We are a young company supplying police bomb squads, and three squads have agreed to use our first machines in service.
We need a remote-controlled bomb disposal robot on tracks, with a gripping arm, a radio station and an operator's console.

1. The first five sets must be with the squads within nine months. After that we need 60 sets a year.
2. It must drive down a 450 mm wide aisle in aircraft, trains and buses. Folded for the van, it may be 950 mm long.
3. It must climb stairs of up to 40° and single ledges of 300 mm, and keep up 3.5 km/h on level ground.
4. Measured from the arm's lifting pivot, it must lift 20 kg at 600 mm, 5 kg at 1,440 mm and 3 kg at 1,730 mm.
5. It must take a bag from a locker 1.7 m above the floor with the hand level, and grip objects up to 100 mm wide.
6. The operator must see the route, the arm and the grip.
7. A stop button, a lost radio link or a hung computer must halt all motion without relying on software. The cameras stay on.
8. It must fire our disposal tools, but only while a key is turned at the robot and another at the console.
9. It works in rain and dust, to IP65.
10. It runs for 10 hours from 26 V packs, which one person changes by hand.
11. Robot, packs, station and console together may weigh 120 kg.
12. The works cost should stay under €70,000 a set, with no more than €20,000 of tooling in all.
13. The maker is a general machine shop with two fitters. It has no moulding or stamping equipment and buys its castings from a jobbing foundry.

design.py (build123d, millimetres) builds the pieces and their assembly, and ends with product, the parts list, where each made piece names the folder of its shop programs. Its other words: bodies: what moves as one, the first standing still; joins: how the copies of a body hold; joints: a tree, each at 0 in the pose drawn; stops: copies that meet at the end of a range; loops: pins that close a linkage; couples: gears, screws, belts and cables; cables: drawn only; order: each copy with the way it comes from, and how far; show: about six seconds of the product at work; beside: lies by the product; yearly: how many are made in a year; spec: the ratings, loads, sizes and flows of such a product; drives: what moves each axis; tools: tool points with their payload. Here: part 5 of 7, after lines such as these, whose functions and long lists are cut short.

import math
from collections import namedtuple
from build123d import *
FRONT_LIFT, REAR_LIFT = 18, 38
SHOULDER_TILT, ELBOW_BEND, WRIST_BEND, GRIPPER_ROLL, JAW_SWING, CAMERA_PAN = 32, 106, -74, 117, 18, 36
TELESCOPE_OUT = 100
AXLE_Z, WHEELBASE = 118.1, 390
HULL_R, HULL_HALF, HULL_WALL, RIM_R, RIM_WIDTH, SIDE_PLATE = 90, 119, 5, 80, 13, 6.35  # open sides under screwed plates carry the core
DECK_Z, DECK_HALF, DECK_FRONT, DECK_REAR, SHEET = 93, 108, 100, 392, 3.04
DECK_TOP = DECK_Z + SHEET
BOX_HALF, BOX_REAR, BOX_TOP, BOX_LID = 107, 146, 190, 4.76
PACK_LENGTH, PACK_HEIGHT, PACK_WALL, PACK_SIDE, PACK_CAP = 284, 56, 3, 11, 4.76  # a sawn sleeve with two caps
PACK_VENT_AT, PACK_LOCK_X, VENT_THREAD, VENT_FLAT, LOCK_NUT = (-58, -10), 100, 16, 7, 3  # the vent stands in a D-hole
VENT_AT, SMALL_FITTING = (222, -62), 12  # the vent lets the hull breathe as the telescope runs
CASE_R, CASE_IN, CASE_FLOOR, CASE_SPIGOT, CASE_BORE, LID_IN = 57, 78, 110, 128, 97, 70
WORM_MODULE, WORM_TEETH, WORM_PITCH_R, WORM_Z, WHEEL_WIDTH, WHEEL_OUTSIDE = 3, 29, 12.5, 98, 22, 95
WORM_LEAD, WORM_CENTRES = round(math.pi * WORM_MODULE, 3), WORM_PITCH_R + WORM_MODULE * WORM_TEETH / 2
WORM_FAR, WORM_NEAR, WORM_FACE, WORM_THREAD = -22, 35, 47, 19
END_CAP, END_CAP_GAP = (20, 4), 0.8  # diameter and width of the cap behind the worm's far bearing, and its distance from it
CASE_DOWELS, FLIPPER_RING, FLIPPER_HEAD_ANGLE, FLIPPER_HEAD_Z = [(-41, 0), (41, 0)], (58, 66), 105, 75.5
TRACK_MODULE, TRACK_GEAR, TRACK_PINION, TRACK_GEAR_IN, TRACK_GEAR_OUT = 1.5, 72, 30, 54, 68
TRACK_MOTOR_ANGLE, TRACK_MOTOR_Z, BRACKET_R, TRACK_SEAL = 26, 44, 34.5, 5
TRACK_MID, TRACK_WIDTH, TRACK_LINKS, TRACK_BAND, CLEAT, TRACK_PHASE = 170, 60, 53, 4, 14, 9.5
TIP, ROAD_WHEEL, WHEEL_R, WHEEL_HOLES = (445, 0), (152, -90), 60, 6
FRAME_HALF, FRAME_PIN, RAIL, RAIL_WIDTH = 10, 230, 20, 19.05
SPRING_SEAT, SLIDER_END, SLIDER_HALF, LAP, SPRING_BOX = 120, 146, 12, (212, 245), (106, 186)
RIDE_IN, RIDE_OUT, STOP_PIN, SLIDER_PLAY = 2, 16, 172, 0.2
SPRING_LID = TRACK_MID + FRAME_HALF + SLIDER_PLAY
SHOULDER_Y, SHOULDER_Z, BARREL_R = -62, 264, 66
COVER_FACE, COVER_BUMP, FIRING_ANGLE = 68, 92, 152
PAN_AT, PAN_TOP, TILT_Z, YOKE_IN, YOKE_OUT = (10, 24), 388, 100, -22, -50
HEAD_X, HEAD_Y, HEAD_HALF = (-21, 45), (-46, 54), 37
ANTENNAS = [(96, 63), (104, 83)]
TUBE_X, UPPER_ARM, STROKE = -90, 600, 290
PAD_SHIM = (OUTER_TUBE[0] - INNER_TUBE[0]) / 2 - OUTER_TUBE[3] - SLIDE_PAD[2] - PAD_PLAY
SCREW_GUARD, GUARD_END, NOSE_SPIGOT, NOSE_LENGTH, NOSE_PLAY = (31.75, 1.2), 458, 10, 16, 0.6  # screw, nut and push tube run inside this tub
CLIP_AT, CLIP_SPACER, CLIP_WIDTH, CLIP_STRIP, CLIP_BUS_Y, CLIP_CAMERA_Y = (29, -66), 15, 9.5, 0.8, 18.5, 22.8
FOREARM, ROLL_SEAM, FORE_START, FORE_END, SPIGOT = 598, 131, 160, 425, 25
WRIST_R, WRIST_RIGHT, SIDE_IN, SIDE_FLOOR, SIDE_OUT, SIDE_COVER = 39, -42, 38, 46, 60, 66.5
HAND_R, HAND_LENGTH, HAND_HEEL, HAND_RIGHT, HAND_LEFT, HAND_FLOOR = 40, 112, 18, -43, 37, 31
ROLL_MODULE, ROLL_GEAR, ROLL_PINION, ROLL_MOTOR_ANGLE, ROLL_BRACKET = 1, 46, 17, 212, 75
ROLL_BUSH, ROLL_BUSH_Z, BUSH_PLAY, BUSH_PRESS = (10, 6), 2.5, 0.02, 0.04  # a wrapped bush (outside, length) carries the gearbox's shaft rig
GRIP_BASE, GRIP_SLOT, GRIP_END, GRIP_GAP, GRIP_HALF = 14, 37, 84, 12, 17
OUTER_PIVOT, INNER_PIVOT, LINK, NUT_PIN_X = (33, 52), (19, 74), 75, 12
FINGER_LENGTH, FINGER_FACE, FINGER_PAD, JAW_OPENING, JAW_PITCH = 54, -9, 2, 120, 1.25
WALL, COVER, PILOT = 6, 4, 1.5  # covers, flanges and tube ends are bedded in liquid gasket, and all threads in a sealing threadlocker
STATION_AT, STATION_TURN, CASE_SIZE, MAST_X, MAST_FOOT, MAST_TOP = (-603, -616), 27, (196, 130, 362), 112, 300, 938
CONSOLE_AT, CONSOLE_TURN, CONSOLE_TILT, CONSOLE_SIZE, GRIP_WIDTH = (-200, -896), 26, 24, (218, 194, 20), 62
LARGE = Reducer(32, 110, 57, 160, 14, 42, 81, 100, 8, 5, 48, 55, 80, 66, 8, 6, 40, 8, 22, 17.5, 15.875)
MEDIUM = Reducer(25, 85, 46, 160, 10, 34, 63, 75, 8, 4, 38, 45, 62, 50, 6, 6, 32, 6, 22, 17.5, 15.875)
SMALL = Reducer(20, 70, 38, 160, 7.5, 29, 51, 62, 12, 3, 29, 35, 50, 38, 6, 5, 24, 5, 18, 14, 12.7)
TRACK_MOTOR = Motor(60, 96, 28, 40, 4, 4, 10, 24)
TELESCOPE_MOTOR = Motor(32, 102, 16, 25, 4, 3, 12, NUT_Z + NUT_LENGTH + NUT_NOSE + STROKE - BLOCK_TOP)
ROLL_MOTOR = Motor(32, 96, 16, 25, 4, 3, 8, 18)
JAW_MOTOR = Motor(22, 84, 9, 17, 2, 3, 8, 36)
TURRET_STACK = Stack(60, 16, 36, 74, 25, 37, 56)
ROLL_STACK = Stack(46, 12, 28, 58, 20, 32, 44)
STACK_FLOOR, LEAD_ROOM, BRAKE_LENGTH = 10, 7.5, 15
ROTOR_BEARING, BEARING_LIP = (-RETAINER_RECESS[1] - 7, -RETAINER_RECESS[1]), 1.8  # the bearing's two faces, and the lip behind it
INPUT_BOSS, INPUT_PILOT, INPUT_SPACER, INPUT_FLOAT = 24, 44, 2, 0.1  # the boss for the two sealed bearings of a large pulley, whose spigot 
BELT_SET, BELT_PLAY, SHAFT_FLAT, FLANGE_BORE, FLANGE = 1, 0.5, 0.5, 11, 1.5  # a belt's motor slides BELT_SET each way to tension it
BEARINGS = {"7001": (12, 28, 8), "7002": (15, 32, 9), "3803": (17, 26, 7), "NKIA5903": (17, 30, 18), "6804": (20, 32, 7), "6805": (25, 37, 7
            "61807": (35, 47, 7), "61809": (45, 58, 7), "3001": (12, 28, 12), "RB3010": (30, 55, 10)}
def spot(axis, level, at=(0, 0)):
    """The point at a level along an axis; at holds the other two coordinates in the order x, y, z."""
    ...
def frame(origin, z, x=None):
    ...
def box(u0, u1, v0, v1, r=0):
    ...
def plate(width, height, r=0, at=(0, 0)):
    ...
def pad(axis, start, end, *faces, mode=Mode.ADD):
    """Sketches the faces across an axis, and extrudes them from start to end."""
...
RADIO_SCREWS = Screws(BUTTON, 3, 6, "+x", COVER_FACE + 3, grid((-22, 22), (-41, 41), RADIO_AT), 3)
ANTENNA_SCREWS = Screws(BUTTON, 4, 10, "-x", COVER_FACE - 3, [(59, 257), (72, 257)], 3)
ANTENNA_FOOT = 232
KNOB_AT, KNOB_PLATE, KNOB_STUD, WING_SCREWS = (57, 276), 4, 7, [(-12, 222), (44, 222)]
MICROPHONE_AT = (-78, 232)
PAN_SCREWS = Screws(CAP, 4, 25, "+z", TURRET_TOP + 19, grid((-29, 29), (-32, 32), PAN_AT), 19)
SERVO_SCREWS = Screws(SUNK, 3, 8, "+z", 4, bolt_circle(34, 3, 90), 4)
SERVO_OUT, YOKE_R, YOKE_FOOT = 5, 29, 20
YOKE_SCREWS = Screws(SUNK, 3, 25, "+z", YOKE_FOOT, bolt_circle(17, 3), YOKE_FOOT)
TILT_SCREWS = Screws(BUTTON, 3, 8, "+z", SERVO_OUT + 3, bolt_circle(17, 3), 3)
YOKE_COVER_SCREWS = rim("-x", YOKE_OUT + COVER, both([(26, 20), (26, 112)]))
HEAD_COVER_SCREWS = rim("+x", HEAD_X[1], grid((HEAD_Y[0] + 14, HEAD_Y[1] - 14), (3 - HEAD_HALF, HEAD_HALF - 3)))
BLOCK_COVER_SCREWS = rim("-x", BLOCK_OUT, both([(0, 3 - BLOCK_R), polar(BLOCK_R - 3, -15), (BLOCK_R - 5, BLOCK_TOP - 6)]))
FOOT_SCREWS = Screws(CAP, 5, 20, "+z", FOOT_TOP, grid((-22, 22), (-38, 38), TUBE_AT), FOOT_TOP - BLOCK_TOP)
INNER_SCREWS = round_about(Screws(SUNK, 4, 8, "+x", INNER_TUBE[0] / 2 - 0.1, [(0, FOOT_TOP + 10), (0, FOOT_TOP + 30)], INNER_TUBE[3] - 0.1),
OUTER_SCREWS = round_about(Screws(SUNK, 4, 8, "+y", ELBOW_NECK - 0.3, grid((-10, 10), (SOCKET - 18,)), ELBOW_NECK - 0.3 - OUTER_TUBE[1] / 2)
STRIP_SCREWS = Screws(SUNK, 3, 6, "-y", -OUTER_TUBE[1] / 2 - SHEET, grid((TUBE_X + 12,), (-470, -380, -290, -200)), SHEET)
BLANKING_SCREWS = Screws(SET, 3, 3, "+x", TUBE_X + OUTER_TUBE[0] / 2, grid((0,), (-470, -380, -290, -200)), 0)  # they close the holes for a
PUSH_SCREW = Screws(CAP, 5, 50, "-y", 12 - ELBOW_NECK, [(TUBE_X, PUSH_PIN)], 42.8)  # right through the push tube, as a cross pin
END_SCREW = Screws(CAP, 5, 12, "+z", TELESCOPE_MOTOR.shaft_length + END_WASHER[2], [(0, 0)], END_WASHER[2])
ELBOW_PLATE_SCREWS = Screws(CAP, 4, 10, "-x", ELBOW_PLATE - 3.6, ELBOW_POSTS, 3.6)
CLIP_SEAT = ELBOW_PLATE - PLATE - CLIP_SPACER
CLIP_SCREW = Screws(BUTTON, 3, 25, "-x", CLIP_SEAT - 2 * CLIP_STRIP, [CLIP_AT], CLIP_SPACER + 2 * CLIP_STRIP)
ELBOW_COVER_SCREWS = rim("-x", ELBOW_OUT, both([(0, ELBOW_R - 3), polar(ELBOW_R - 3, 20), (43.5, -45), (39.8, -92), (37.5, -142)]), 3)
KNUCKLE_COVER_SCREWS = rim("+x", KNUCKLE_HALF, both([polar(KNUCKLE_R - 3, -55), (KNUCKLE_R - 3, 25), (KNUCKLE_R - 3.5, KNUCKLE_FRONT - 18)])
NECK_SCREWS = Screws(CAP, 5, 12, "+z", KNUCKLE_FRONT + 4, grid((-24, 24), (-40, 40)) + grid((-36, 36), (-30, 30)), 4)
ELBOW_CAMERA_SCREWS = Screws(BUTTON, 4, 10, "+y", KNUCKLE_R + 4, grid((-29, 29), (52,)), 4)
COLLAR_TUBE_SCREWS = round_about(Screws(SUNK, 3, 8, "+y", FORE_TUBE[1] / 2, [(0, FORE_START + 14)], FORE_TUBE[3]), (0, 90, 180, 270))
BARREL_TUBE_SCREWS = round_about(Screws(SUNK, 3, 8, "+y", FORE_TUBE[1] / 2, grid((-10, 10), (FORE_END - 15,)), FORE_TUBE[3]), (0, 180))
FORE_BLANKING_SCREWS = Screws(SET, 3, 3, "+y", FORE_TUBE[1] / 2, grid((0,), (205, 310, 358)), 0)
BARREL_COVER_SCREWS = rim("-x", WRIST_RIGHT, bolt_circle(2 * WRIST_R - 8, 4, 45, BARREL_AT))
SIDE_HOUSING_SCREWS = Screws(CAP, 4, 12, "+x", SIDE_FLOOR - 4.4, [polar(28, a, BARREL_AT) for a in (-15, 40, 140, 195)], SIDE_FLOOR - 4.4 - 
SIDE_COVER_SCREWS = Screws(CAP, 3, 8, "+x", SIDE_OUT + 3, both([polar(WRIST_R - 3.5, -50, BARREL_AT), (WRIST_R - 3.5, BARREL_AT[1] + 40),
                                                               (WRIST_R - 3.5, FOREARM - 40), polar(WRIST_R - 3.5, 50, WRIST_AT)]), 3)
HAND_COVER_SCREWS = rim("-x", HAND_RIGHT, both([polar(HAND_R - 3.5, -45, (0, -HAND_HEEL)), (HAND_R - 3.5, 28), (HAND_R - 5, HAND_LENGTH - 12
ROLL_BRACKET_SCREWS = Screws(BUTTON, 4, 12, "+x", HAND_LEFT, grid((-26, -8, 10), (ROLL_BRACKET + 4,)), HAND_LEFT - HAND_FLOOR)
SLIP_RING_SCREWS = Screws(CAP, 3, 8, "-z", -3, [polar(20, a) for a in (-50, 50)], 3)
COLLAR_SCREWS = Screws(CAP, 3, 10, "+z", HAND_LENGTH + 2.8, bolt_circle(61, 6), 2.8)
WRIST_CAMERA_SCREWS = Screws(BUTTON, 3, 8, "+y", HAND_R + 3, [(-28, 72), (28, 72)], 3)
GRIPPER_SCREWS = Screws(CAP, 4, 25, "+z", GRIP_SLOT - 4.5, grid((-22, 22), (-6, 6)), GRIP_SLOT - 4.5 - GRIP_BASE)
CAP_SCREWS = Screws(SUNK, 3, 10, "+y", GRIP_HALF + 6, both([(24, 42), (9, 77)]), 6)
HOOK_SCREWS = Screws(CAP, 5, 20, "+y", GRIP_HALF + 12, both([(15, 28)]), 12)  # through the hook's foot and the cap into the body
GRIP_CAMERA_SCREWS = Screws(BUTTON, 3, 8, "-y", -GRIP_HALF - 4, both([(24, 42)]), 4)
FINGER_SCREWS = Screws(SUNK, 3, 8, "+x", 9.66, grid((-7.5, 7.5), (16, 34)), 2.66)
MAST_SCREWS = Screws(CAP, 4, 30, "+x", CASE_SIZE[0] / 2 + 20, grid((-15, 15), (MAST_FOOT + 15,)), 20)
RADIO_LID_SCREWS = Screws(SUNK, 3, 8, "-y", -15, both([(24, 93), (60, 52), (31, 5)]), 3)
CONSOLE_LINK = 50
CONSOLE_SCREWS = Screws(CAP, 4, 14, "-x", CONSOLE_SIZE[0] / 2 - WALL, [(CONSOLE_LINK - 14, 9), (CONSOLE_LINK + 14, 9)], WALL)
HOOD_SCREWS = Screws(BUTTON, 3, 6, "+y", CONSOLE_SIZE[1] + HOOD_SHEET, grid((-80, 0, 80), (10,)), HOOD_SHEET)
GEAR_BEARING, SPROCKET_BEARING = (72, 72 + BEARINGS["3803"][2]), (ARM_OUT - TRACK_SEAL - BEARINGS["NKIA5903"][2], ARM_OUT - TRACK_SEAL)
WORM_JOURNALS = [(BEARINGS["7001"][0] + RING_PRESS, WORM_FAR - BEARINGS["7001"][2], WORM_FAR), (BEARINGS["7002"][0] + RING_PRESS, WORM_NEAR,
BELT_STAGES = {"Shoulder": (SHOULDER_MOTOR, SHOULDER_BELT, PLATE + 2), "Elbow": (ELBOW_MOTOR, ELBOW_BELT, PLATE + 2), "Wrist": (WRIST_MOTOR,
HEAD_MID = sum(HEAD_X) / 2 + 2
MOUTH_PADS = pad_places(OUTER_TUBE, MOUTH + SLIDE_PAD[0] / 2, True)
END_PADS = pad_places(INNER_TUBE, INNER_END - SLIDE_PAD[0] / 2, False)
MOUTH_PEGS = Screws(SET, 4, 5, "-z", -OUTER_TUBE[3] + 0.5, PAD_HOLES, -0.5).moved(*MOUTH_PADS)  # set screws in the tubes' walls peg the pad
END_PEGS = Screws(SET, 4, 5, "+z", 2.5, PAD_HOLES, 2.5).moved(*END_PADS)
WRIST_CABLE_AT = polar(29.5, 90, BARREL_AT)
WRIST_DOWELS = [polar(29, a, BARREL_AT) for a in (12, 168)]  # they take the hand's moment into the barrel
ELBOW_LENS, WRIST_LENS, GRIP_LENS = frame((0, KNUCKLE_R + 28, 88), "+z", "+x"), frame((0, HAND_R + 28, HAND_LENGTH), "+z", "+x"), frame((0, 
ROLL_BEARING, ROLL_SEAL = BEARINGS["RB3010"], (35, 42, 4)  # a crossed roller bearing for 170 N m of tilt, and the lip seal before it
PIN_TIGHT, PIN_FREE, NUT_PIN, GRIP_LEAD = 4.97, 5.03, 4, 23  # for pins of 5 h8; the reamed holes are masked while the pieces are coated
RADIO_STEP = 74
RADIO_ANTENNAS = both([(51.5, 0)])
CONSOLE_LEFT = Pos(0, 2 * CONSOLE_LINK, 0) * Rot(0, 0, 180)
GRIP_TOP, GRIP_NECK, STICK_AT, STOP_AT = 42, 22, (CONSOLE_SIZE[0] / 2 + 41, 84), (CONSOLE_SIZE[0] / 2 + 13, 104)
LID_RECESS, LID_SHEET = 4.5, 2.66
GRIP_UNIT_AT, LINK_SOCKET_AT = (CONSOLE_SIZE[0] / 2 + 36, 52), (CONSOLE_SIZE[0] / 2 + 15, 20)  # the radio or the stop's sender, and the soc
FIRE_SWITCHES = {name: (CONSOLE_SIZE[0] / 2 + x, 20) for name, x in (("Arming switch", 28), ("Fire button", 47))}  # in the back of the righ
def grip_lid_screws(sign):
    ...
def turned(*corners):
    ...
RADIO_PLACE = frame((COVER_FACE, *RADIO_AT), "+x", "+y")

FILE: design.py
def make_touchscreen():
    width, depth, height = CONSOLE_SIZE
    with BuildPart() as screen:
        pad("z", height - 3, height, box(3.2 - width / 2, width / 2 - 3.2, 3.2, depth - 3.2, 4))
        pocket("z", height - 0.5, height, plate(width - 32, depth - 36, 1, (0, depth / 2)))
        pad("z", 6, height - 3, plate(width - 34, depth - 32, 3, (0, depth / 2)))
    return screen.part


def make_joystick():
    return turned((0, -30), (13.5, -30), (13.5, -10), (15, -10), (15, 0), (17, 0), (17, 4, 1), (14, 5), (13, 9), (9.5, 10), (9.5, 14), (5, 17), (5, 22), (8.5, 25), (10, 39), (8, 44), (0, 45))


def make_stop_button():
    return turned((0, -24), (7, -24), (7, -9), (8, -9), (8, 0), (9, 0), (9, 6), (5, 6), (5, 12), (8.5, 12), (8.5, 20, 3), (0, 20))


# ---------------------------------------------------------------- the robot as it is put together

COPIES, BODIES, JOINS, JOINTS, COUPLES, ORDER, FASTENERS = {}, {"hull": []}, [], [], [], [], {}


def copy(piece, body, place):
    COPIES.setdefault(piece, []).append(place)
    BODIES.setdefault(body, []).append(f"{piece}-{len(COPIES[piece])}")
    return BODIES[body][-1]


def copies(piece, shape):
    return [shape.moved(place) for place in COPIES[piece]]


def join(how, one, *others):
    JOINS.extend([one, other, how] for other in others)


def joint(name, on, place, span=None, kind="hinge", axis="+z"):
    """The body of that name moves on another about, or along, an axis of the place."""
    JOINTS.append({"name": name, "type": kind, "on": on, "moves": name, "at": point(place, 0, 0, 0), "axis": heading(place, axis), **({"range": list(span)} if span else {})})


class Bench:
    """Steps of assembly in the frame of a link. A bench with a name is built aside, and fitted as one."""

    def __init__(self, name, base, body):
        self.name, self.base, self.body, self.steps = name, base, body, []

    def step(self, names, side, travel=0, **more):
        if isinstance(side, list):
            more["path"] = [[round(v * length, 3) for v in heading(self.base, name)] for name, length in side]
        elif side:
            more.update({"from": heading(self.base, side), "travel": travel})
        self.steps.append({"put": names, **more})

    def put(self, piece, side=None, travel=60, at=Location(), body=None, **more):
        name = copy(piece, body or self.body, self.base * at)
        self.step([name], side, travel, **more)
        return name

    def unit(self, parts, side=None, travel=60, at=Location()):
        """The parts of one bought unit, each as (piece, body)."""
        names = [copy(piece, body, self.base * at) for piece, body in parts]
        self.step(names, side, travel)
        return names

    def bearing(self, number, side, travel, at, turning, housing, how="press"):
        inner, outer = self.unit([(f"Bearing {number} inner", turning), (f"Bearing {number} outer", self.body)], side, travel, at)
        join(how, outer, housing)
        return inner

    def screw(self, screws, at=Location(), body=None):
        FASTENERS[screws.name] = screws
        sides = {}
        for place in screws.places:
            sides.setdefault(tuple(heading(at * place, "+z")), []).append(copy(screws.name, body or self.body, self.base * at * place))
        for side, names in sides.items():
            self.step(names, side, screws.length + 8)

    def fit(self, bench, side=None, travel=100, **more):
        ORDER.append({"group": bench.name, "steps": bench.steps})
        self.step(["@" + bench.name], side, travel, **more)

    def board(self, piece, place, screws, sheet=False, gap_pad="Gap pad"):
        """A board on the wall that was put first on this bench; in a flat sheet its screws go into self-clinching standoffs."""
        wall = self.steps[0]["put"][0]
        if sheet:
            for hole in screws.places:
                join("press", self.put("Standoff", toward(place, "-z"), 12, place * hole * Pos(0, 0, -screws.grip - 6)), wall)
        if gap_pad:
            join("glue", self.put(gap_pad, toward(place), 10, place), wall)
        name = self.put(piece, toward(place), 40, place)
        self.screw(screws, place)
        return name


def toward(place, name="+z"):
    return tuple(heading(place, name))


HULL = Pos(0, 0, AXLE_Z)
UPPER = HULL * Pos(0, *SHOULDER_AT) * Rot(SHOULDER_TILT, 0, 0)
OUTER = UPPER * Pos(0, 0, UPPER_ARM + TELESCOPE_OUT)
FORE = OUTER * Rot(ELBOW_BEND, 0, 0)
HAND = FORE * Pos(0, 0, FOREARM) * Rot(WRIST_BEND, 0, 0)
GRIPPER = HAND * Pos(0, 0, HAND_LENGTH) * Rot(0, 0, GRIPPER_ROLL)
PAN = HULL * PAN_SERVO * Pos(0, 0, SERVO_OUT) * Rot(0, 0, CAMERA_PAN)
STATION = Pos(*STATION_AT) * Rot(0, 0, STATION_TURN)
CONSOLE = Pos(*CONSOLE_AT) * Rot(0, 0, CONSOLE_TURN)
SIZE_NAMES = {LARGE: "Large", MEDIUM: "Medium", SMALL: "Small"}
DRIVES, STOPS, LOOPS = [], [], []


def drive(name, parts, rated, peak, speed, brake=True):
    DRIVES.append({"joint": name, "by": parts[:2], "rated": rated, "peak": peak, "speed": speed, "brake": brake})


def motor(bench, kind, rotor, place, side=None, travel=60, turned_by=0):
    """Puts a motor on the bench; its shaft is a body of its own."""
    names = [copy(f"{kind} motor", bench.body, bench.base * place), copy(f"{kind} motor shaft", rotor, bench.base * place * Rot(0, 0, turned_by))]
    bench.step(names, side, travel)
    joint(rotor, bench.body, bench.base * place)
    return names

def corner_drive(corner):
    """Gear case, worm drive of the flipper and spur drive of the track, with the flipper's arm left off."""
    base, front = HULL * CORNERS[corner], corner.startswith("front")
    flipper, track, worm, rotor = (f"{corner} {part}" for part in ("flipper", "track", "worm", "track motor"))
    up = heading(base, "+y")[2]
    lift = FRONT_LIFT if front else REAR_LIFT
    spun = 180 + up * (-lift - TRACK_PHASE)
    swing, spin = Rot(0, 0, 180 - up * lift), Rot(0, 0, spun)
    joint(flipper, "hull", base * Pos(0, 0, WORM_Z), (-85 - lift, 80 - lift), axis="-z" if up > 0 else "+z")
    joint(track, "hull", base * Pos(0, 0, TRACK_MID))

    clutch = Bench(f"{corner} clutch", base, flipper)
    shaft = clutch.put("Flipper shaft", at=swing)
    wheel = clutch.put("Worm wheel", "-z", 50, Pos(0, 0, WORM_Z))
    clutch.put("Disc spring", "-z", 40)
    for piece in ("Thrust washer", "Tab washer", "Clutch nut"):
        nut = clutch.put(piece, "-z", 30, swing)
    join("glue", clutch.put("Flipper encoder ring", "-z", 20, Pos(0, 0, FLIPPER_HEAD_Z)), nut)
    needles = clutch.bearing("NKIA5903", "+z", 30, Pos(0, 0, SPROCKET_BEARING[0]), track, shaft)

    unit = Bench(f"{corner} drive", base, "hull")
    case = unit.put("Gear case")
    join("press", unit.bearing("61809", "-z", 50, Pos(0, 0, HULL_HALF - 7), flipper, case), shaft)
    far = unit.bearing("7001", "+x", 100, WORM_PLACE * Pos(0, 0, WORM_JOURNALS[0][1]), worm, case)
    unit.fit(clutch, "-z", 90)
    join("press", unit.put("Shaft seal", "+z", 40), case)
    # The worm takes its near bearing on the bench. It is screwed through the wheel, and pressed home by a sleeve on both rings of that bearing
    spindle = Bench(worm, base * WORM_PLACE, "hull")
    screw = spindle.put("Worm", body=worm)
    join("press", screw, far, spindle.bearing("7002", "+z", 30, Pos(0, 0, WORM_NEAR), worm, case))
    unit.fit(spindle, "+x", 90, lead=WORM_LEAD, at=point(spindle.base, 0, 0, 0))
    join("press", unit.put("End cap", "-x", 20, WORM_PLACE * Pos(0, 0, WORM_JOURNALS[0][1] - END_CAP_GAP)), case)
    drive(flipper, motor(unit, "Flipper", worm, FLIPPER_MOTOR_PLACE, "+x", 30), 130, 260, 20)
    unit.screw(FLANGE_SCREWS, FLIPPER_MOTOR_PLACE)
    COUPLES.append({"follows": worm, "drive": flipper, "ratio": -up * WORM_TEETH, "between": [screw, wheel]})

    lid = Bench(f"{corner} lid", base, "hull")
    join("press", lid.bearing("61807", "+z", 20, Pos(0, 0, CASE_IN - 5), flipper, lid.put("Gear case lid")), shaft)
    lid.put("Encoder head", "+z", 20, FLIPPER_HEAD)
    lid.screw(HEAD_SCREWS, FLIPPER_HEAD)
    unit.fit(lid, "-z", 30)
    unit.screw(LID_SCREWS)

    axle = unit.put("Track shaft", "+z", 110, spin, track)
    unit.put("Bearing spacer", "-z", 70, body=track)
    balls, ring = unit.unit([("Bearing 3803 inner", track), ("Bearing 3803 outer", flipper)], "-z", 30, Pos(0, 0, GEAR_BEARING[0]))
    join("press", ring, shaft)
    join("press", axle, needles, balls)
    join("press", unit.put("Track shaft seal", "+z", 60, body=flipper), shaft)
    unit.put("Gear key", toward(spin, "+x"), 6, spin, track)
    gear = unit.put("Track gear", "-z", 40, spin, track)
    unit.put("Shaft washer", "-z", 20, body=track)
    unit.screw(GEAR_SCREW, body=track)

    geared = Bench(f"{corner} track motor", base, "hull")
    geared.put("Track motor bracket")
    mesh = mesh_angle(TRACK_MOTOR_ANGLE - spun, TRACK_GEAR, TRACK_PINION) + spun - TRACK_MOTOR_ANGLE
    parts = motor(geared, "Track", rotor, TRACK_MOTOR_PLACE, "-z", 40, mesh)
    geared.screw(motor_screws(TRACK_MOTOR), TRACK_MOTOR_PLACE)
    small = geared.put("Track pinion", "+z", 30, TRACK_MOTOR_PLACE * Rot(0, 0, mesh), rotor)
    join("glue", small, parts[1])
    unit.fit(geared, "-z", 50)
    unit.screw(BRACKET_SCREWS)
    COUPLES.append({"follows": rotor, "drive": track, "ratio": -TRACK_GEAR / TRACK_PINION, "between": [small, gear]})
    drive(track, parts, 25, 50, 610)
    return unit, (shaft, swing, spin)


def fit_flipper(robot, corner, shaft, swing, spin):
    flipper, track = f"{corner} flipper", f"{corner} track"
    outward = CORNERS[corner] * swing
    side = toward(outward)
    mid = frame(point(outward, 0, 0, TRACK_MID), (math.copysign(1, heading(outward, "+x")[1]), 0, 0), toward(outward, "+x"))
    arm = robot.put("Flipper arm", side, 80, outward, flipper)
    robot.screw(PINCH_SCREW, outward, flipper)
    join("clamp", arm, shaft)
    robot.put("Hub key", toward(CORNERS[corner] * spin, "+x"), 10, CORNERS[corner] * spin, track)

    sprocket = Bench(f"{corner} sprocket", HULL * CORNERS[corner] * spin * Pos(0, 0, TRACK_MID), track)
    sprocket.put("Sprocket hub")
    for place in (Location(), FLIP):
        toothed = sprocket.put("Sprocket disc", toward(place), 30, place)
        sprocket.screw(DISC_SCREWS, place)
    robot.fit(sprocket, side, 70)
    robot.put("Hub cap", side, 20, CORNERS[corner], track)
    robot.screw(HUB_SCREW, CORNERS[corner], track)
    for piece in ("Jack screw", "Tension spring"):
        robot.put(piece, toward(outward, "+x"), 105, outward * frame((SPRING_SEAT, 0, TRACK_MID), "+x", "+z"), flipper)

    bogie = Bench(f"{corner} frame", HULL * mid, flipper)
    body, rims = bogie.put("Flipper frame"), {}
    bogie.put("Slider", "-z", 20)
    pin = mid.inverse() * outward * Pos(FRAME_PIN, 0, TRACK_MID)
    bogie.put("Frame pin", toward(pin), 30, pin)
    bogie.put("Shaft washer", toward(pin, "-z"), 10, pin * Pos(0, 0, -FRAME_HALF - TRACK_GEAR_IN))
    bogie.screw(PIN_SCREW, pin)
    for piece, run, screws in (("Upper rail", UPPER_RUN, UPPER_RAIL_SCREWS), ("Lower rail", LOWER_RUN, LOWER_RAIL_SCREWS)):
        bogie.put(piece, toward(run, "+y"), 30, run)
        bogie.screw(screws, run)
    for name, at in (("idler", TIP), ("road wheel", ROAD_WHEEL)):
        wheels = f"{corner} {name}"
        bogie.bearing("3001", "+z", 30, Pos(*at, -6), wheels, body, "glue")
        bogie.put("Idler axle", "+z", 45, Pos(*at), wheels)
        for place in (Location(), FLIP):
            rims[wheels] = bogie.put("Idler wheel", toward(place), 30, Pos(*at) * place, wheels)
            bogie.screw(WHEEL_SCREW, Pos(*at) * place, wheels)
        joint(wheels, flipper, HULL * mid * Pos(*at))
    robot.fit(bogie, [(toward(outward, "+x"), 120)])
    join("press", robot.put("Pin 6x24", side, 35, outward * Pos(STOP_PIN, 0, SPRING_LID - 25), flipper), arm)
    robot.put("Spring lid", side, 30, outward, flipper)
    robot.screw(SPRING_LID_SCREWS, outward, flipper)
    belt = robot.put("Track", at=mid, body=flipper, in_place="threaded")
    COUPLES.extend({"follows": wheels, "drive": track, "between": [wheel, toothed], "belt": belt} for wheels, wheel in rims.items())


def reducer(bench, name, unit, place, guard, spin):
    """Closes a strain-wave gear over the wave generator that is on its shaft already. Gives the flexspline and the guard tube."""
    size, front, turned_by = SIZE_NAMES[unit], toward(place), Rot(0, 0, spin)
    bench.put(f"{size} circular spline", front, 70, place)
    output = Bench(f"{name} output", bench.base * place, name)
    if name == "turret":
        bench.screw(SPLINE_SCREWS)
        output.unit([("Slewing ring outer", bench.body), ("Slewing ring inner", name)], at=place.inverse())
        hub = output.put("Turret flange", "+z", 30, place.inverse())
        output.screw(SLEW_INNER_SCREWS, place.inverse())
    else:
        bench.put(f"{size} reducer sleeve", front, 70, place)
        hub = copy(f"{size} output ring", name, output.base * turned_by)
        output.step([copy(f"{size} output bearing", bench.body, output.base), hub], None)
    cup = output.put(f"{size} flexspline", "-z", 50, turned_by)
    output.screw(boss_screws(unit), turned_by)
    tube = output.put(f"{guard} guard tube", "+z", 130)
    join("glue", tube, hub)
    join("press", output.put(f"{'Small' if unit is SMALL else 'Large'} V-ring", "-z", 100), tube)
    bench.fit(output, front, 130)
    bench.screw(SLEW_OUTER_SCREWS if name == "turret" else reducer_screws(unit).moved(place))
    joint(f"{name} input", bench.body, output.base)
    return cup, tube


def strain_wave(name, unit, wave, cup):
    COUPLES.append({"follows": f"{name} input", "drive": name, "ratio": -unit.ratio, "between": [wave, cup], "unit": True})


def encoder_ring(bench, name, unit, head, tube, side):
    join("glue", bench.put(f"{'Small' if unit is SMALL else 'Large'} encoder ring", side, 30, head, name), tube)


def servo_stack(bench, housing, name, label, unit, stack, place):
    """Reducer, frameless motor, brake and encoder on one axis. Gives stator and rotor."""
    up, down, rotor = toward(place), toward(place, "-z"), f"{name} input"
    ring = bench.bearing({25: "6805", 20: "6804"}[stack.journal], up, 50, place * Pos(0, 0, ROTOR_BEARING[0]), rotor, housing)
    bench.put("Bearing retainer", up, 60, place)
    bench.screw(RETAINER_SCREWS, place)
    pressed = Bench(rotor, bench.base * place, rotor)
    shaft, wave = pressed.put(f"{label} rotor shaft"), pressed.put(f"{SIZE_NAMES[unit]} wave generator", "+z", 20)
    join("press", shaft, wave, ring)
    bench.fit(pressed, up, 110)
    cup, tube = reducer(bench, name, unit, place, label, 0)
    strain_wave(name, unit, wave, cup)
    parts = [bench.put(f"{label} stator", down, 60, place), bench.put(f"{label} rotor", down, 60, place, rotor)]
    join("glue", parts[0], housing)
    brake = place * brake_place(stack)
    join("glue", shaft, parts[1], bench.unit([(f"{label} brake", bench.body), (f"{label} brake disc", rotor)], down, 40, brake)[1])
    bench.screw(brake_screws(stack), brake)
    head = brake * Pos(0, 0, BRAKE_LENGTH)
    encoder_ring(bench, name, unit, head, tube, down)
    bench.put("Encoder head", down, 20, head)
    bench.screw(HEAD_SCREWS, head)
    return parts


def belt_drive(bench, name, label, unit, gear, motor_place, spin, posts=None):
    """Reducer, motor, pulleys and belt; the motor stands on a plate on posts, or on the housing's own floor. Gives the motor and the guard tube."""
    back, shaft, rotor = toward(gear, "-z"), f"{name} input", f"{name} motor"
    kind, belt, start = BELT_STAGES[label]
    carrier = Bench(f"{name} motor plate", bench.base, bench.body) if posts else bench
    housing, depth = bench.steps[0]["put"][0], (gear.inverse() * motor_place * Pos(0, 0, PLATE)).position.Z
    after_pulley = Bench(None, bench.base, bench.body)
    if posts:
        # The bearing at the gear follows the pulley: a sleeve presses on both its rings, while the nest backs housing and pulley
        rings = [after_pulley.bearing("6805", toward(gear), 70, gear * Pos(0, 0, -BEARINGS["6805"][2] - INPUT_FLOAT), shaft, housing),
                 bench.bearing("6805", back, 70, gear * Pos(0, 0, depth), shaft, housing)]
        carrier.put(f"{label} motor plate")
    else:
        rings = [bench.bearing("61704", back, 30, gear * Pos(0, 0, depth), shaft, housing, "glue")]
    parts = motor(carrier, label, rotor, motor_place, toward(gear), 40)
    carrier.screw(motor_screws(kind), motor_place)
    small = carrier.put(f"{label} motor pulley", back, 30, motor_place, rotor)
    carrier.screw(pulley_screw(kind, belt, start), motor_place, rotor)
    if posts:
        bench.fit(carrier, back, 110)
        bench.screw(posts)
    large = bench.put(f"{label} pulley", back, 90, gear, shaft)  # a tube anvil, from the gear's side, backs the inner ring of the bearing at the belt
    bench.steps += after_pulley.steps
    bench.put("Input spacer" if posts else "Wrist input spacer", toward(gear), 70, gear, shaft)
    wave = bench.put(f"{SIZE_NAMES[unit]} wave generator", toward(gear), 70, gear, shaft)  # pressed on while the pulley lies on the anvil
    join("press", large, wave, *rings)
    cup, tube = reducer(bench, name, unit, gear, label, spin)
    strain_wave(name, unit, wave, cup)
    run = (gear.inverse() * motor_place).position
    loop = bench.put(f"{label} belt", back, 30, gear * frame((0, 0, depth + PLATE - start), "-z", (run.X, run.Y, 0)))
    join("glue", bench.put("Pulley flange", back, 15, motor_place * Pos(0, 0, start + belt.width + BELT_PLAY), rotor), small)
    COUPLES.append({"follows": rotor, "drive": shaft, "between": [small, large], "belt": loop})
    return parts, tube


def lit_camera(bench, case, place, lamp="Lamp ring"):
    join("glue", bench.unit([(lamp, bench.body), ("Camera", bench.body)], toward(place), 50, place)[0], case)


def keyed(bench, piece, place, wall):
    """A fitting in its D-hole, with its lock nut behind a wall of that thickness."""
    bench.put(piece, toward(place), 25, place)
    bench.put("Lock nut", toward(place, "-z"), 10, place * Pos(0, 0, -wall - LOCK_NUT))


def build_hull(robot):
    hull = robot.put("Hull")
    for place in (*LAMPS, REAR_LAMP):
        robot.unit([("Lamp", "hull"), ("Lamp lens", "hull")], toward(place), 40, place)
        robot.screw(LAMP_SCREWS, place)
    for place in SOCKETS:
        join("glue", robot.put("Socket", "-y", 40, place), hull)
    for place in (NOSE_CAMERA, REAR_CAMERA):
        robot.unit([("Nose camera", "hull"), ("Nose lens", "hull")], toward(place), 50, place)
        robot.screw(NOSE_CAMERA_SCREWS, place)
    robot.put("Stop button", "+y", 40, REAR_STOP)

    tray = Bench("electronics", HULL, "hull")
    tray.put("Electronics tray")
    tray.board("Power board", POWER_PLACE, POWER_SCREWS, sheet=True, gap_pad=None)
    tray.board("Drive board", TURRET_BOARD, BOARD_SCREWS, sheet=True, gap_pad="Tray gap pad")
    tray.put("Computer", "+z", 40, COMPUTER_PLACE)
    tray.screw(COMPUTER_SCREWS, COMPUTER_PLACE)
    robot.fit(tray, "+z", 200)
    robot.screw(TRAY_SCREWS)
    robot.put("Brake chopper", [("+z", 2), ("-y", 30), ("+z", 200)], at=CHOPPER_PLACE)
    robot.screw(CHOPPER_SCREWS, CHOPPER_PLACE)

    # Each side is wired on the bench, from its motors to its controllers; the bus is plugged in through the hatch
    shafts = {}
    for side, place, inward, switchgear in (("left", Location(), "-x", "Contactor"), ("right", HALF_TURN, "+x", "Stop relay")):
        wall = Bench(f"{side} side", HULL, "hull")
        side_plate, corners = wall.put("Side plate", at=place), (f"front {side}", f"rear {side}")
        for dowel in (CORNERS[corner] * Pos(*at, HULL_HALF + SIDE_PLATE - 14) for corner in corners for at in CASE_DOWELS):
            join("press", wall.put("Pin 8x14", inward, 20, dowel), side_plate)
        wall.put("Hull vent", toward(place, "+x"), 15, place * frame(spot("x", HULL_HALF + SIDE_PLATE, VENT_AT), "+x", "+y"))
        for piece, at, screws in (*[("Traction controller", at, UNIT_SCREWS) for at in CONTROLLERS], (switchgear, PLATE_UNIT, CONTACTOR_SCREWS)):
            wall.put(piece, inward, 30, place * at)
            wall.screw(screws, place * at)
        for corner in corners:
            unit, shafts[corner] = corner_drive(corner)
            wall.fit(unit, inward, 100)
            wall.screw(CASE_SCREWS, CORNERS[corner])
        robot.fit(wall, toward(place, "+x"), 200)
        robot.screw(SIDE_SCREWS, place)
    for corner, shaft in shafts.items():
        fit_flipper(robot, corner, *shaft)


def build_deck(robot):
    """The hatch is closed once the turret's drive is in and wired."""
    deck = Bench("deck", HULL, "hull")
    join("glue", deck.put("Deck lid"), deck.put("Edge liner", "-z", 10))
    for at in DECK_STUDS:
        deck.put("Pack stud", "+z", 15, Pos(*at, DECK_TOP))
        deck.put("Nut M5", "-z", 15, frame((*at, DECK_Z), "-z"))
    for piece, place in (("Contactor", CONTACTOR_PLACE), ("Fuse holder", FUSE_PLACE)):
        deck.put(piece, "+z", 30, place)
        deck.screw(CONTACTOR_SCREWS, place)
    power = Bench("power box", HULL, "hull")
    power.put("Power box")
    for piece, place in (("Battery socket", SOCKET_PLACES[0]), ("Battery combiner", COMBINER_PLACE), ("Battery socket", SOCKET_PLACES[1])):
        power.put(piece, [("-y", BOX_WALL + 1), ("+z", 100)], at=place)
        power.screw(SOCKET_SCREWS, place)
    power.screw(BOX_SIDE_SCREWS)
    deck.fit(power, "+z", 100)
    deck.screw(BOX_SCREWS)
    lid = Bench("power box lid", HULL, "hull")
    join("glue", lid.put("Power box lid"), lid.put("Grommet", "+z", 15, Pos(*FIRING_LEADS_AT, BOX_TOP)))
    lid.put("Main switch", "+z", 40, Pos(*SWITCH_AT, BOX_TOP))
    deck.fit(lid, "+z", 40)
    deck.screw(BOX_LID_SCREWS)
    deck.put("Tool holder", "+y", 20)
    deck.screw(HOLDER_SCREWS)
    deck.put("Firing box", "+y", 20)
    deck.screw(FIRING_BOX_SCREWS)
    robot.put("Hatch seal", "+z", 20)
    robot.fit(deck, "+z", 320)
    robot.screw(DECK_SCREWS)
    for k, place in enumerate(PACKS):
        pack = Bench(f"battery {k + 1}", HULL * place, "hull")
        join("glue", pack.put("Battery shell"), pack.put("Cell pack", "+y", 300))
        front, rear = Bench(f"battery {k + 1} plug", pack.base, "hull"), Bench(f"battery {k + 1} vent", pack.base * PACK_END, "hull")
        front.put("Battery plug cap")
        front.put("Battery plug", "+y", 30, PLUG_PLACE)
        front.screw(PLUG_SCREWS, PLUG_PLACE)
        rear.put("Battery cap")
        keyed(rear, "Vent plug", frame(spot("y", -PACK_CAP, PACK_VENT_AT), "-y", "+x"), PACK_CAP)
        for cap, end in ((front, Location()), (rear, PACK_END)):
            pack.fit(cap, toward(end, "-y"), 20)
            pack.screw(PACK_SCREWS, end)
        pack.put("Pack handle", "+y", 20, PACK_END)
        pack.screw(HANDLE_SCREWS, PACK_END)
        for at in PACK_STUDS:
            pack.put("Pack stud", "+z", 15, Pos(*at, PACK_HEIGHT / 2))
        for side in PACK_LUGS:
            pack.put("Pack lug", toward(side), 10, side)
            pack.screw(LUG_SCREWS, side)
        pack.screw(PACK_SIDE_SCREWS)
        robot.fit(pack, "+y", 340)
    robot.screw(LOCK_SCREWS)


def build_turret_drive(robot):
    joint("turret", "hull", HULL * TURRET_GEAR, (-160, 160))
    slew = Bench("turret drive", HULL, "hull")
    drive("turret", servo_stack(slew, slew.put("Turret ring"), "turret", "Turret", MEDIUM, TURRET_STACK, TURRET_GEAR), 80, 150, 30)
    robot.fit(slew, "+z", 120)
    robot.screw(RING_SCREWS)


def build_turret(robot):
    turret = Bench("turret", HULL, "turret")
    turret.put("Turret housing")
    turret.screw(TURRET_SIDE_SCREWS)
    turret.put("Pedestal", "-z", 30)
    turret.screw(PEDESTAL_SCREWS)
    joint("shoulder", "turret", HULL * SHOULDER_GEAR, (SHOULDER_TILT - 90, SHOULDER_TILT + 90))
    parts, tube = belt_drive(turret, "shoulder", "Shoulder", LARGE, SHOULDER_GEAR, SHOULDER_MOTOR_PLACE, -SHOULDER_TILT, SHOULDER_PLATE_SCREWS)
    drive("shoulder", parts, 270, 340, 20)
    encoder_ring(turret, "shoulder", LARGE, SHOULDER_HEAD, tube, "+x")
    cover = Bench("turret cover", HULL, "turret")
    join("glue", cover.put("Turret cover"), cover.put("Microphone", "-x", 50, frame(spot("x", COVER_BUMP - 3, MICROPHONE_AT), "-x")), cover.put("Radio bush", "+x", 10, RADIO_PLACE))
    cover.put("Speaker", "-x", 50, SPEAKER_PLACE)
    cover.screw(SPEAKER_SCREWS, SPEAKER_PLACE)
    cover.board("Drive board", SHOULDER_BOARD, BOARD_SCREWS)
    cover.put("Encoder head", "-x", 30, SHOULDER_HEAD)
    cover.screw(HEAD_SCREWS, SHOULDER_HEAD)
    cover.put("Radio module", "+x", 30, RADIO_PLACE)
    cover.screw(RADIO_SCREWS)
    cover.put("Antenna bracket", "+x", 30)
    cover.screw(ANTENNA_SCREWS)
    cover.put("Star knob", "+x", 15, frame(spot("x", COVER_FACE + KNOB_PLATE, KNOB_AT), "+x"))
    for at in WING_SCREWS:
        cover.put("Wing screw", "+x", 10, frame(spot("x", COVER_FACE, at), "+x", "+z"))
    turret.fit(cover, "+x", 40)
    turret.screw(TURRET_COVER_SCREWS)
    for at in ANTENNAS:
        turret.unit([("Antenna spring", "turret"), ("Antenna", "turret")], "+z", 30, Pos(*at, ANTENNA_FOOT))
    turret.put("Service lid", toward(SLOPE), 30, SLOPE)
    turret.screw(SERVICE_SCREWS)
    turret.put("Firing sockets", toward(FIRING_PLACE), 30, FIRING_PLACE)
    turret.screw(FIRING_SCREW, FIRING_PLACE)

    base = Bench("pan base", HULL, "turret")
    base.put("Pan base")
    parts = [copy("Servo case", "turret", HULL * PAN_SERVO), copy("Servo output", "camera pan", PAN * Pos(0, 0, -SERVO_OUT))]
    base.step(parts, "-z", 50)
    base.screw(SERVO_SCREWS, PAN_SERVO)
    joint("camera pan", "turret", PAN, (-180, 180))
    drive("camera pan", parts, 1, 2, 60, False)
    turret.fit(base, "+z", 40)
    turret.screw(PAN_SCREWS)
    yoke = Bench("camera yoke", PAN, "camera pan")
    yoke.put("Camera yoke")
    parts = yoke.unit([("Servo case", "camera pan"), ("Servo output", "camera tilt")], "-x", 40, TILT_SERVO)
    yoke.screw(SERVO_SCREWS, TILT_SERVO)
    yoke.put("Yoke cover", "-x", 20)
    yoke.screw(YOKE_COVER_SCREWS)
    joint("camera tilt", "camera pan", PAN * TILT_SERVO, (-90, 90))
    drive("camera tilt", parts, 1, 2, 60, False)
    turret.fit(yoke, "+z", 30)
    turret.screw(YOKE_SCREWS, HULL.inverse() * PAN, "camera pan")
    tilt = HULL.inverse() * PAN * Pos(0, 0, TILT_Z)
    head, window = turret.put("Camera head", toward(tilt, "+x"), 30, tilt, "camera tilt"), tilt * frame((HEAD_MID, HEAD_Y[0], 0), "-y", "+x")
    turret.screw(TILT_SCREWS, HULL.inverse() * PAN * TILT_SERVO, "camera tilt")
    join("glue", turret.unit([("Zoom lamp ring", "camera tilt"), ("Zoom camera", "camera tilt")], toward(window), 100, window)[0], head)
    turret.put("Camera head cover", toward(tilt, "+x"), 20, tilt, "camera tilt")
    turret.screw(HEAD_COVER_SCREWS, tilt, "camera tilt")
    robot.fit(turret, "+z", 60)
    robot.screw(SKIRT_SCREWS, body="turret")

def build_upper_arm(robot):
    robot.base, robot.body = UPPER, "shoulder"
    robot.put("Shoulder block", "-x", 30)
    robot.screw(output_screws(LARGE), Pos(0, -SHOULDER_Y, -SHOULDER_Z) * SHOULDER_GEAR)
    joint("telescope", "shoulder", OUTER * Pos(*TUBE_AT), (-TELESCOPE_OUT, STROKE - TELESCOPE_OUT), "slide")

    push = Bench("screw drive", UPPER, "shoulder")
    foot = push.put("Tube foot")
    parts = motor(push, "Telescope", "telescope screw", TELESCOPE_MOTOR_PLACE, "-z", 420)
    push.screw(motor_screws(TELESCOPE_MOTOR), TELESCOPE_MOTOR_PLACE)
    push.base, push.body = OUTER, "telescope"
    nut = push.put("Ball nut", "+z", 320, Pos(*TUBE_AT))
    end = UPPER * TELESCOPE_MOTOR_PLACE
    washer = push.put("End washer", "+z", 15, OUTER.inverse() * end * Pos(0, 0, TELESCOPE_MOTOR.shaft_length), "telescope screw")
    push.screw(END_SCREW, OUTER.inverse() * end, "telescope screw")
    push.put("Push tube", "+z", 300)
    push.base, push.body = UPPER, "shoulder"
    join("glue", push.put("Screw guard", "+z", 540), foot, push.put("Guard nose", "+z", 160, Pos(*TUBE_AT, GUARD_END)))
    COUPLES.append({"follows": "telescope screw", "drive": "telescope", "ratio": -360 / 4, "between": [parts[1], nut], "unit": True})
    drive("telescope", parts, 1200, 2000, 40)
    robot.fit(push, "+z", 130)
    robot.screw(FOOT_SCREWS)

    inner = Bench("inner tube", UPPER, "shoulder")
    tube = inner.put("Inner tube")
    for place in END_PADS:
        join("glue", inner.put("Pad shim", toward(place), 15, place), tube)
        inner.put("Slide pad", toward(place), 15, place * Pos(0, 0, PAD_SHIM))
    inner.screw(END_PEGS)
    join("glue", tube, foot)
    tubes = Bench("telescope tubes", OUTER, "telescope")
    tube = tubes.put("Outer tube")
    for place in MOUTH_PADS:
        join("glue", tubes.put("Pad shim", "-z", 50, place), tube)
        tubes.put("Slide pad", "-z", 50, place * Pos(0, 0, PAD_SHIM))
    tubes.screw(MOUTH_PEGS)
    tubes.put("Cable strip", "-y", 20)
    tubes.screw(STRIP_SCREWS)
    tubes.screw(BLANKING_SCREWS)
    wiper = tubes.put("Wiper", "-z", 20)
    join("glue", wiper, tube)
    tubes.fit(inner, "+z", 520)
    robot.fit(tubes, "+z", 540)
    robot.screw(INNER_SCREWS)
    STOPS.extend([{"joint": "telescope", "at": -TELESCOPE_OUT, "between": [wiper, foot]}, {"joint": "telescope", "at": STROKE - TELESCOPE_OUT, "between": [nut, washer]}])

    elbow = Bench("elbow drive", OUTER, "telescope")
    join("glue", elbow.put("Elbow housing"), tube)
    joint("elbow", "telescope", OUTER * ELBOW_GEAR, (-160 - ELBOW_BEND, 160 - ELBOW_BEND))
    parts, tube = belt_drive(elbow, "elbow", "Elbow", MEDIUM, ELBOW_GEAR, ELBOW_MOTOR_PLACE, ELBOW_BEND, ELBOW_PLATE_SCREWS)
    drive("elbow", parts, 130, 215, 25)
    encoder_ring(elbow, "elbow", MEDIUM, ELBOW_HEAD, tube, "-x")
    cover = Bench("elbow cover", OUTER, "telescope")
    cover.put("Elbow cover")
    cover.put("Encoder head", "+x", 30, ELBOW_HEAD)
    cover.screw(HEAD_SCREWS, ELBOW_HEAD)
    robot.base, robot.body = OUTER, "telescope"
    robot.fit(elbow, "+z", 50)
    robot.screw(OUTER_SCREWS)
    robot.screw(PUSH_SCREW)
    # The telescope's cables are drawn through and clipped before the cover goes on
    robot.put("Clip spacer", "-x", 30, frame(spot("x", CLIP_SEAT, CLIP_AT), "+x"))
    robot.put("Cable clip", "-x", 20)
    robot.screw(CLIP_SCREW)
    robot.fit(cover, "-x", 30)
    robot.screw(ELBOW_COVER_SCREWS)
    robot.base, robot.body = UPPER, "shoulder"
    cover = Bench("shoulder cover", UPPER, "shoulder")
    cover.put("Shoulder cover")
    cover.board("Drive board", TELESCOPE_BOARD, BOARD_SCREWS, sheet=True)
    robot.fit(cover, "-x", 30)
    robot.screw(BLOCK_COVER_SCREWS)


def build_forearm(robot):
    robot.base, robot.body = FORE, "elbow"
    robot.put("Elbow block", "+x", 30)
    robot.screw(output_screws(MEDIUM), ELBOW_GEAR)
    joint("forearm", "elbow", FORE * FOREARM_GEAR, (-180, 180))
    neck = Bench("forearm drive", FORE, "elbow")
    drive("forearm", servo_stack(neck, neck.put("Roll neck"), "forearm", "Forearm", SMALL, ROLL_STACK, FOREARM_GEAR), 40, 80, 45)
    robot.fit(neck, "+z", 70)
    robot.screw(NECK_SCREWS)
    cover = Bench("elbow block cover", FORE, "elbow")
    cover.put("Elbow block cover")
    for place in KNUCKLE_BOARDS:
        cover.board("Drive board", place, BOARD_SCREWS)
    robot.fit(cover, "+x", 30)
    robot.screw(KNUCKLE_COVER_SCREWS)
    case = robot.put("Elbow camera case", "+y", 30)
    robot.screw(ELBOW_CAMERA_SCREWS)
    lit_camera(robot, case, ELBOW_LENS)

    robot.body = "forearm"
    collar = robot.put("Forearm collar", "+z", 30)
    robot.screw(output_screws(SMALL), FOREARM_GEAR)
    tube = robot.put("Forearm tube", "+z", 40)
    robot.screw(COLLAR_TUBE_SCREWS)
    robot.screw(FORE_BLANKING_SCREWS)
    barrel = robot.put("Wrist barrel", "+z", 40)
    join("glue", tube, collar, barrel)
    robot.screw(BARREL_TUBE_SCREWS)
    for at in WRIST_DOWELS:
        join("press", robot.put("Pin 6x14", "+x", 20, frame(spot("x", SIDE_IN - 7, at), "+x")), barrel)
    side = Bench("wrist drive", FORE, "forearm")
    join("glue", side.put("Side housing"), side.put("Wrist bush", "+x", 20, frame(spot("x", SIDE_IN, WRIST_CABLE_AT), "+x")))
    joint("wrist", "forearm", FORE * WRIST_GEAR, (WRIST_BEND - 90, WRIST_BEND + 90))
    parts, tube = belt_drive(side, "wrist", "Wrist", SMALL, WRIST_GEAR, WRIST_MOTOR_PLACE, -WRIST_BEND)
    drive("wrist", parts, 60, 105, 45)
    encoder_ring(side, "wrist", SMALL, WRIST_HEAD, tube, "+x")
    robot.fit(side, "+x", 80)
    robot.screw(SIDE_HOUSING_SCREWS)
    cover = Bench("side cover", FORE, "forearm")
    cover.put("Side cover")
    cover.put("Encoder head", "-x", 30, WRIST_HEAD)
    cover.screw(HEAD_SCREWS, WRIST_HEAD)
    robot.fit(cover, "+x", 30)
    robot.screw(SIDE_COVER_SCREWS)
    cover = Bench("barrel cover", FORE, "forearm")
    cover.put("Barrel cover")
    cover.board("Drive board", WRIST_BOARD, BOARD_SCREWS, sheet=True)
    robot.fit(cover, "-x", 30)
    robot.screw(BARREL_COVER_SCREWS)


def jaw_swing(opening):
    return math.degrees(math.asin((opening / 2 + FINGER_PAD - FINGER_FACE - INNER_PIVOT[0]) / LINK)) - JAW_SWING


def nut_travel(opening):
    return round((OUTER_PIVOT[0] - NUT_PIN_X) * math.tan(math.radians(jaw_swing(opening))), 2)


def build_hand(robot):
    hand = Bench("hand", HAND, "wrist")
    hand.put("Hand housing")
    roll = HAND.inverse() * GRIPPER
    joint("gripper", "wrist", GRIPPER)
    cartridge = Bench("gripper bearing", HAND, "wrist")
    collar = cartridge.put("Roll collar")
    join("press", cartridge.put("Roll seal", "+z", 15), collar)
    shaft = cartridge.put("Roll shaft", "+z", 50, roll, "gripper")
    ring, _ = cartridge.unit([("Bearing RB3010 inner", "gripper"), ("Bearing RB3010 outer", "wrist")], "-z", 40, Pos(0, 0, HAND_LENGTH - ROLL_BEARING[2]))
    gear = cartridge.put("Roll gear", "-z", 30, Pos(0, 0, HAND_LENGTH), "gripper")
    join("press", shaft, gear, ring)
    hand.fit(cartridge, "+z", 40)
    hand.screw(COLLAR_SCREWS)
    robot.base, robot.body = HAND, "wrist"
    robot.fit(hand, "-x", 50)
    robot.screw(output_screws(SMALL), Pos(0, 0, -FOREARM) * WRIST_GEAR)

    bracket = Bench("gripper drive", HAND, "wrist")
    join("press", bracket.put("Roll bracket"), bracket.put("Roll bush", "-z", 20, ROLL_MOTOR_PLACE * Pos(0, 0, ROLL_BUSH_Z)))
    mesh = mesh_angle(ROLL_MOTOR_ANGLE, ROLL_GEAR, ROLL_PINION)
    parts = motor(bracket, "Roll", "gripper motor", ROLL_MOTOR_PLACE, "-z", 30, mesh)
    bracket.screw(motor_screws(ROLL_MOTOR), ROLL_MOTOR_PLACE)
    meshed = ROLL_MOTOR_PLACE * Rot(0, 0, mesh)
    bracket.put("Roll key", toward(meshed, "+x"), 6, meshed, "gripper motor")  # once the shaft is through the bush
    small = bracket.put("Roll pinion", "+z", 20, meshed, "gripper motor")
    join("glue", small, parts[1])
    bracket.step([copy("Slip ring", "wrist", HAND * SLIP_RING_PLACE), copy("Slip ring rotor", "gripper", GRIPPER * Pos(0, 0, ROLL_BRACKET - HAND_LENGTH))], "-z", 30)
    bracket.screw(SLIP_RING_SCREWS, SLIP_RING_PLACE)
    COUPLES.append({"follows": "gripper motor", "drive": "gripper", "ratio": -ROLL_GEAR / ROLL_PINION, "between": [small, gear]})
    drive("gripper", parts, 15, 20, 90)
    robot.fit(bracket, [("-z", 8.5), ("-x", 100)])
    robot.screw(ROLL_BRACKET_SCREWS)
    case = robot.put("Wrist camera case", "+y", 10)
    robot.screw(WRIST_CAMERA_SCREWS)
    lit_camera(robot, case, WRIST_LENS, "Square lamp")

    jaws = Bench("jaw drive", GRIPPER, "gripper")
    body = jaws.put("Gripper body")
    parts = motor(jaws, "Jaw", "jaw screw", JAW_MOTOR_PLACE, "-z", 70)
    jaws.screw(motor_screws(JAW_MOTOR, 7), JAW_MOTOR_PLACE)
    robot.base, robot.body = GRIPPER, "gripper"
    robot.fit(jaws, "+z", 80)
    robot.screw(GRIPPER_SCREWS)
    slide = Bench("jaw nut", GRIPPER * Pos(0, 0, OUTER_PIVOT[1]), "jaws")
    nut = slide.put("Jaw nut")
    for at in both([(NUT_PIN_X, 0)]):
        join("press", slide.put("Nut pin", "+y", 30, frame(spot("y", -11, at), "+y")), nut)
    robot.fit(slide, "+z", 50)
    joint("jaws", "gripper", slide.base, (nut_travel(0), nut_travel(JAW_OPENING)), "slide")
    COUPLES.append({"follows": "jaw screw", "drive": "jaws", "ratio": -360 / JAW_PITCH, "between": [parts[1], nut]})
    drive("jaws", parts, 2600, 3000, 1.85, False)  # 300 N at the pads, which open at 13 mm a second
    pads = []
    for label, half in (("first", Location()), ("second", Rot(0, 0, 180))):
        outer, inner, finger = (f"{label} {part}" for part in ("outer link", "inner link", "finger"))
        pivots = [half * Pos(x, 0, z) * Rot(0, JAW_SWING, 0) for x, z in (OUTER_PIVOT, INNER_PIVOT)]
        tip = pivots[1] * Pos(0, 0, LINK) * Rot(0, -JAW_SWING, 0)
        links = []
        for piece, name, place in (("Outer link", outer, pivots[0]), ("Inner link", inner, pivots[1]))[::-1]:
            links.append(robot.put(piece, toward(half, "+x"), 60, place, name))
            join("press", robot.put("Pin 5x32", "+y", 45, place * frame((0, -16, 0), "+y")), body)
            joint(name, "gripper", GRIPPER * place, axis="+y")
        jaw = Bench(finger, GRIPPER * tip, finger)
        bar = jaw.put("Finger")
        pads.append(jaw.put("Finger pad", "-x", 10))
        join("glue", pads[-1], bar)
        jaw.put("Finger plate", "+x", 10)
        jaw.screw(FINGER_SCREWS)
        robot.fit(jaw, toward(pivots[0]), 60)
        for link, name, place in zip(links, (inner, outer), pivots[::-1]):
            join("press", robot.put("Pin 5x22", "+y", 35, place * frame((0, -11, LINK), "+y"), name), link)
        joint(finger, inner, GRIPPER * tip, axis="+y")
        LOOPS.extend([{"between": [finger, outer], "at": point(GRIPPER * pivots[0], 0, 0, LINK), "axis": heading(GRIPPER, "+y")},
                      {"between": [outer, "jaws"], "type": "slot", "at": point(GRIPPER * half, NUT_PIN_X, 0, OUTER_PIVOT[1]), "axis": heading(GRIPPER, "+y"), "along": heading(GRIPPER, "+x")}])
    STOPS.extend([{"joint": "jaws", "at": nut_travel(0), "between": pads}])
    robot.put("Gripper cap", "+y", 20)
    robot.screw(CAP_SCREWS)
    robot.put("Load hook", "+y", 20)
    robot.screw(HOOK_SCREWS)
    join("glue", robot.put("Camera bush", "-y", 20, frame((0, 3 - GRIP_HALF, GRIP_LEAD), "-y")), body)
    case = robot.put("Gripper camera case", "-y", 20)
    robot.screw(GRIP_CAMERA_SCREWS)
    join("glue", robot.put("Gripper camera", "+z", 45, GRIP_LENS), case)

    # The jaw motor's leads are plugged into the slip ring through the open side, which is closed last
    robot.base, robot.body = HAND, "wrist"
    cover = Bench("hand cover", HAND, "wrist")
    cover.put("Hand cover")
    for place in HAND_BOARDS:
        cover.board("Drive board", place, BOARD_SCREWS, sheet=True)
    robot.fit(cover, "-x", 30)
    robot.screw(HAND_COVER_SCREWS)


def build_station(robot):
    station = Bench("station", STATION, "hull")
    feet = [station.put("Station case")]
    station.put("Mast clamp", "+x", 20)
    station.screw(MAST_SCREWS)
    station.put("Mast", "+z", 50, Pos(MAST_X, 0, 0))
    station.put("Star knob", "+x", 15, frame((MAST_X + 8 + KNOB_STUD, 0, MAST_FOOT + 25), "+x"))
    top = Pos(MAST_X, 0, MAST_TOP)
    join("glue", station.put("Radio head", "+z", 20, top), station.put("Station radio", "-y", 30, top))
    station.put("Radio lid", "-y", 20, top)
    station.screw(RADIO_LID_SCREWS, top)
    for at in RADIO_ANTENNAS:
        station.put("Station antenna", "+z", 20, top * Pos(*at, RADIO_STEP))
    console = Bench("console", CONSOLE, "hull")
    housing = console.put("Console housing", at=CONSOLE_FACE)
    for piece, sign, unit in (("Right grip", 1, "Stop sender"), ("Left grip", -1, "Console radio")):
        side = CONSOLE_FACE * (Location() if sign > 0 else CONSOLE_LEFT)
        join("glue", console.put("Console bush", (sign, 0, 0), 15, side * frame((CONSOLE_SIZE[0] / 2 - WALL, CONSOLE_LINK, 9), "+x")), housing)
        feet.append(console.put(piece, (sign, 0, 0), 20))
        console.screw(CONSOLE_SCREWS, side)
        console.put("Joystick", "+z", 45, Pos(sign * STICK_AT[0], STICK_AT[1], GRIP_TOP))
        lid = Bench(f"{piece.lower()} lid", CONSOLE, "hull")
        join("glue", lid.put("Grip lid", at=Location() if sign > 0 else Pos(0, 0, 2 * LID_RECESS - LID_SHEET) * Rot(0, 180, 0)),
             lid.put(unit, "+z", 15, Pos(sign * GRIP_UNIT_AT[0], GRIP_UNIT_AT[1], LID_RECESS)))
        console.fit(lid, "-z", 25)
        console.screw(grip_lid_screws(sign))
    console.put("Stop button", "+z", 40, Pos(*STOP_AT, GRIP_TOP))
    console.put("Console socket", "+y", 20, frame((-LINK_SOCKET_AT[0], 120, LINK_SOCKET_AT[1]), "+y"))
    for piece, at in FIRE_SWITCHES.items():
        console.put(piece, "+y", 20, frame(spot("y", 120, at), "+y", "+x"))
    join("glue", console.put("Touchscreen", toward(CONSOLE_FACE), 40, CONSOLE_FACE), housing)
    console.put("Console hood", toward(CONSOLE_FACE, "+y"), 20, CONSOLE_FACE)
    console.screw(HOOD_SCREWS, CONSOLE_FACE)
    robot.base = Location()
    robot.fit(station, "+z", 100)
    robot.fit(console, "+z", 100)
    return feet


ROBOT = Bench(None, HULL, "hull")
for stage in (build_hull, build_turret_drive, build_deck, build_turret, build_upper_arm, build_forearm, build_hand):
    stage(ROBOT)
BESIDE = build_station(ROBOT)


# ---------------------------------------------------------------- parts list

NICKEL, BLACK, GREEN, OLIVE, LIGHT, GREY, STEEL = "#c4bfb8 satin nickel", "#1b1b1d paint", "#3f5f22 paint", "#a9a898 anodised aluminium", "#d9d6d0 paint", "#77797c anodised aluminium", "steel"
AL, AL_HARD, AL_SHEET, AL_PROFILE, ALLOY = "aluminium 6061-T6", "aluminium 7075-T6", "aluminium 5052-H32", "aluminium 6063-T6", "alloy steel 42CrMo4"
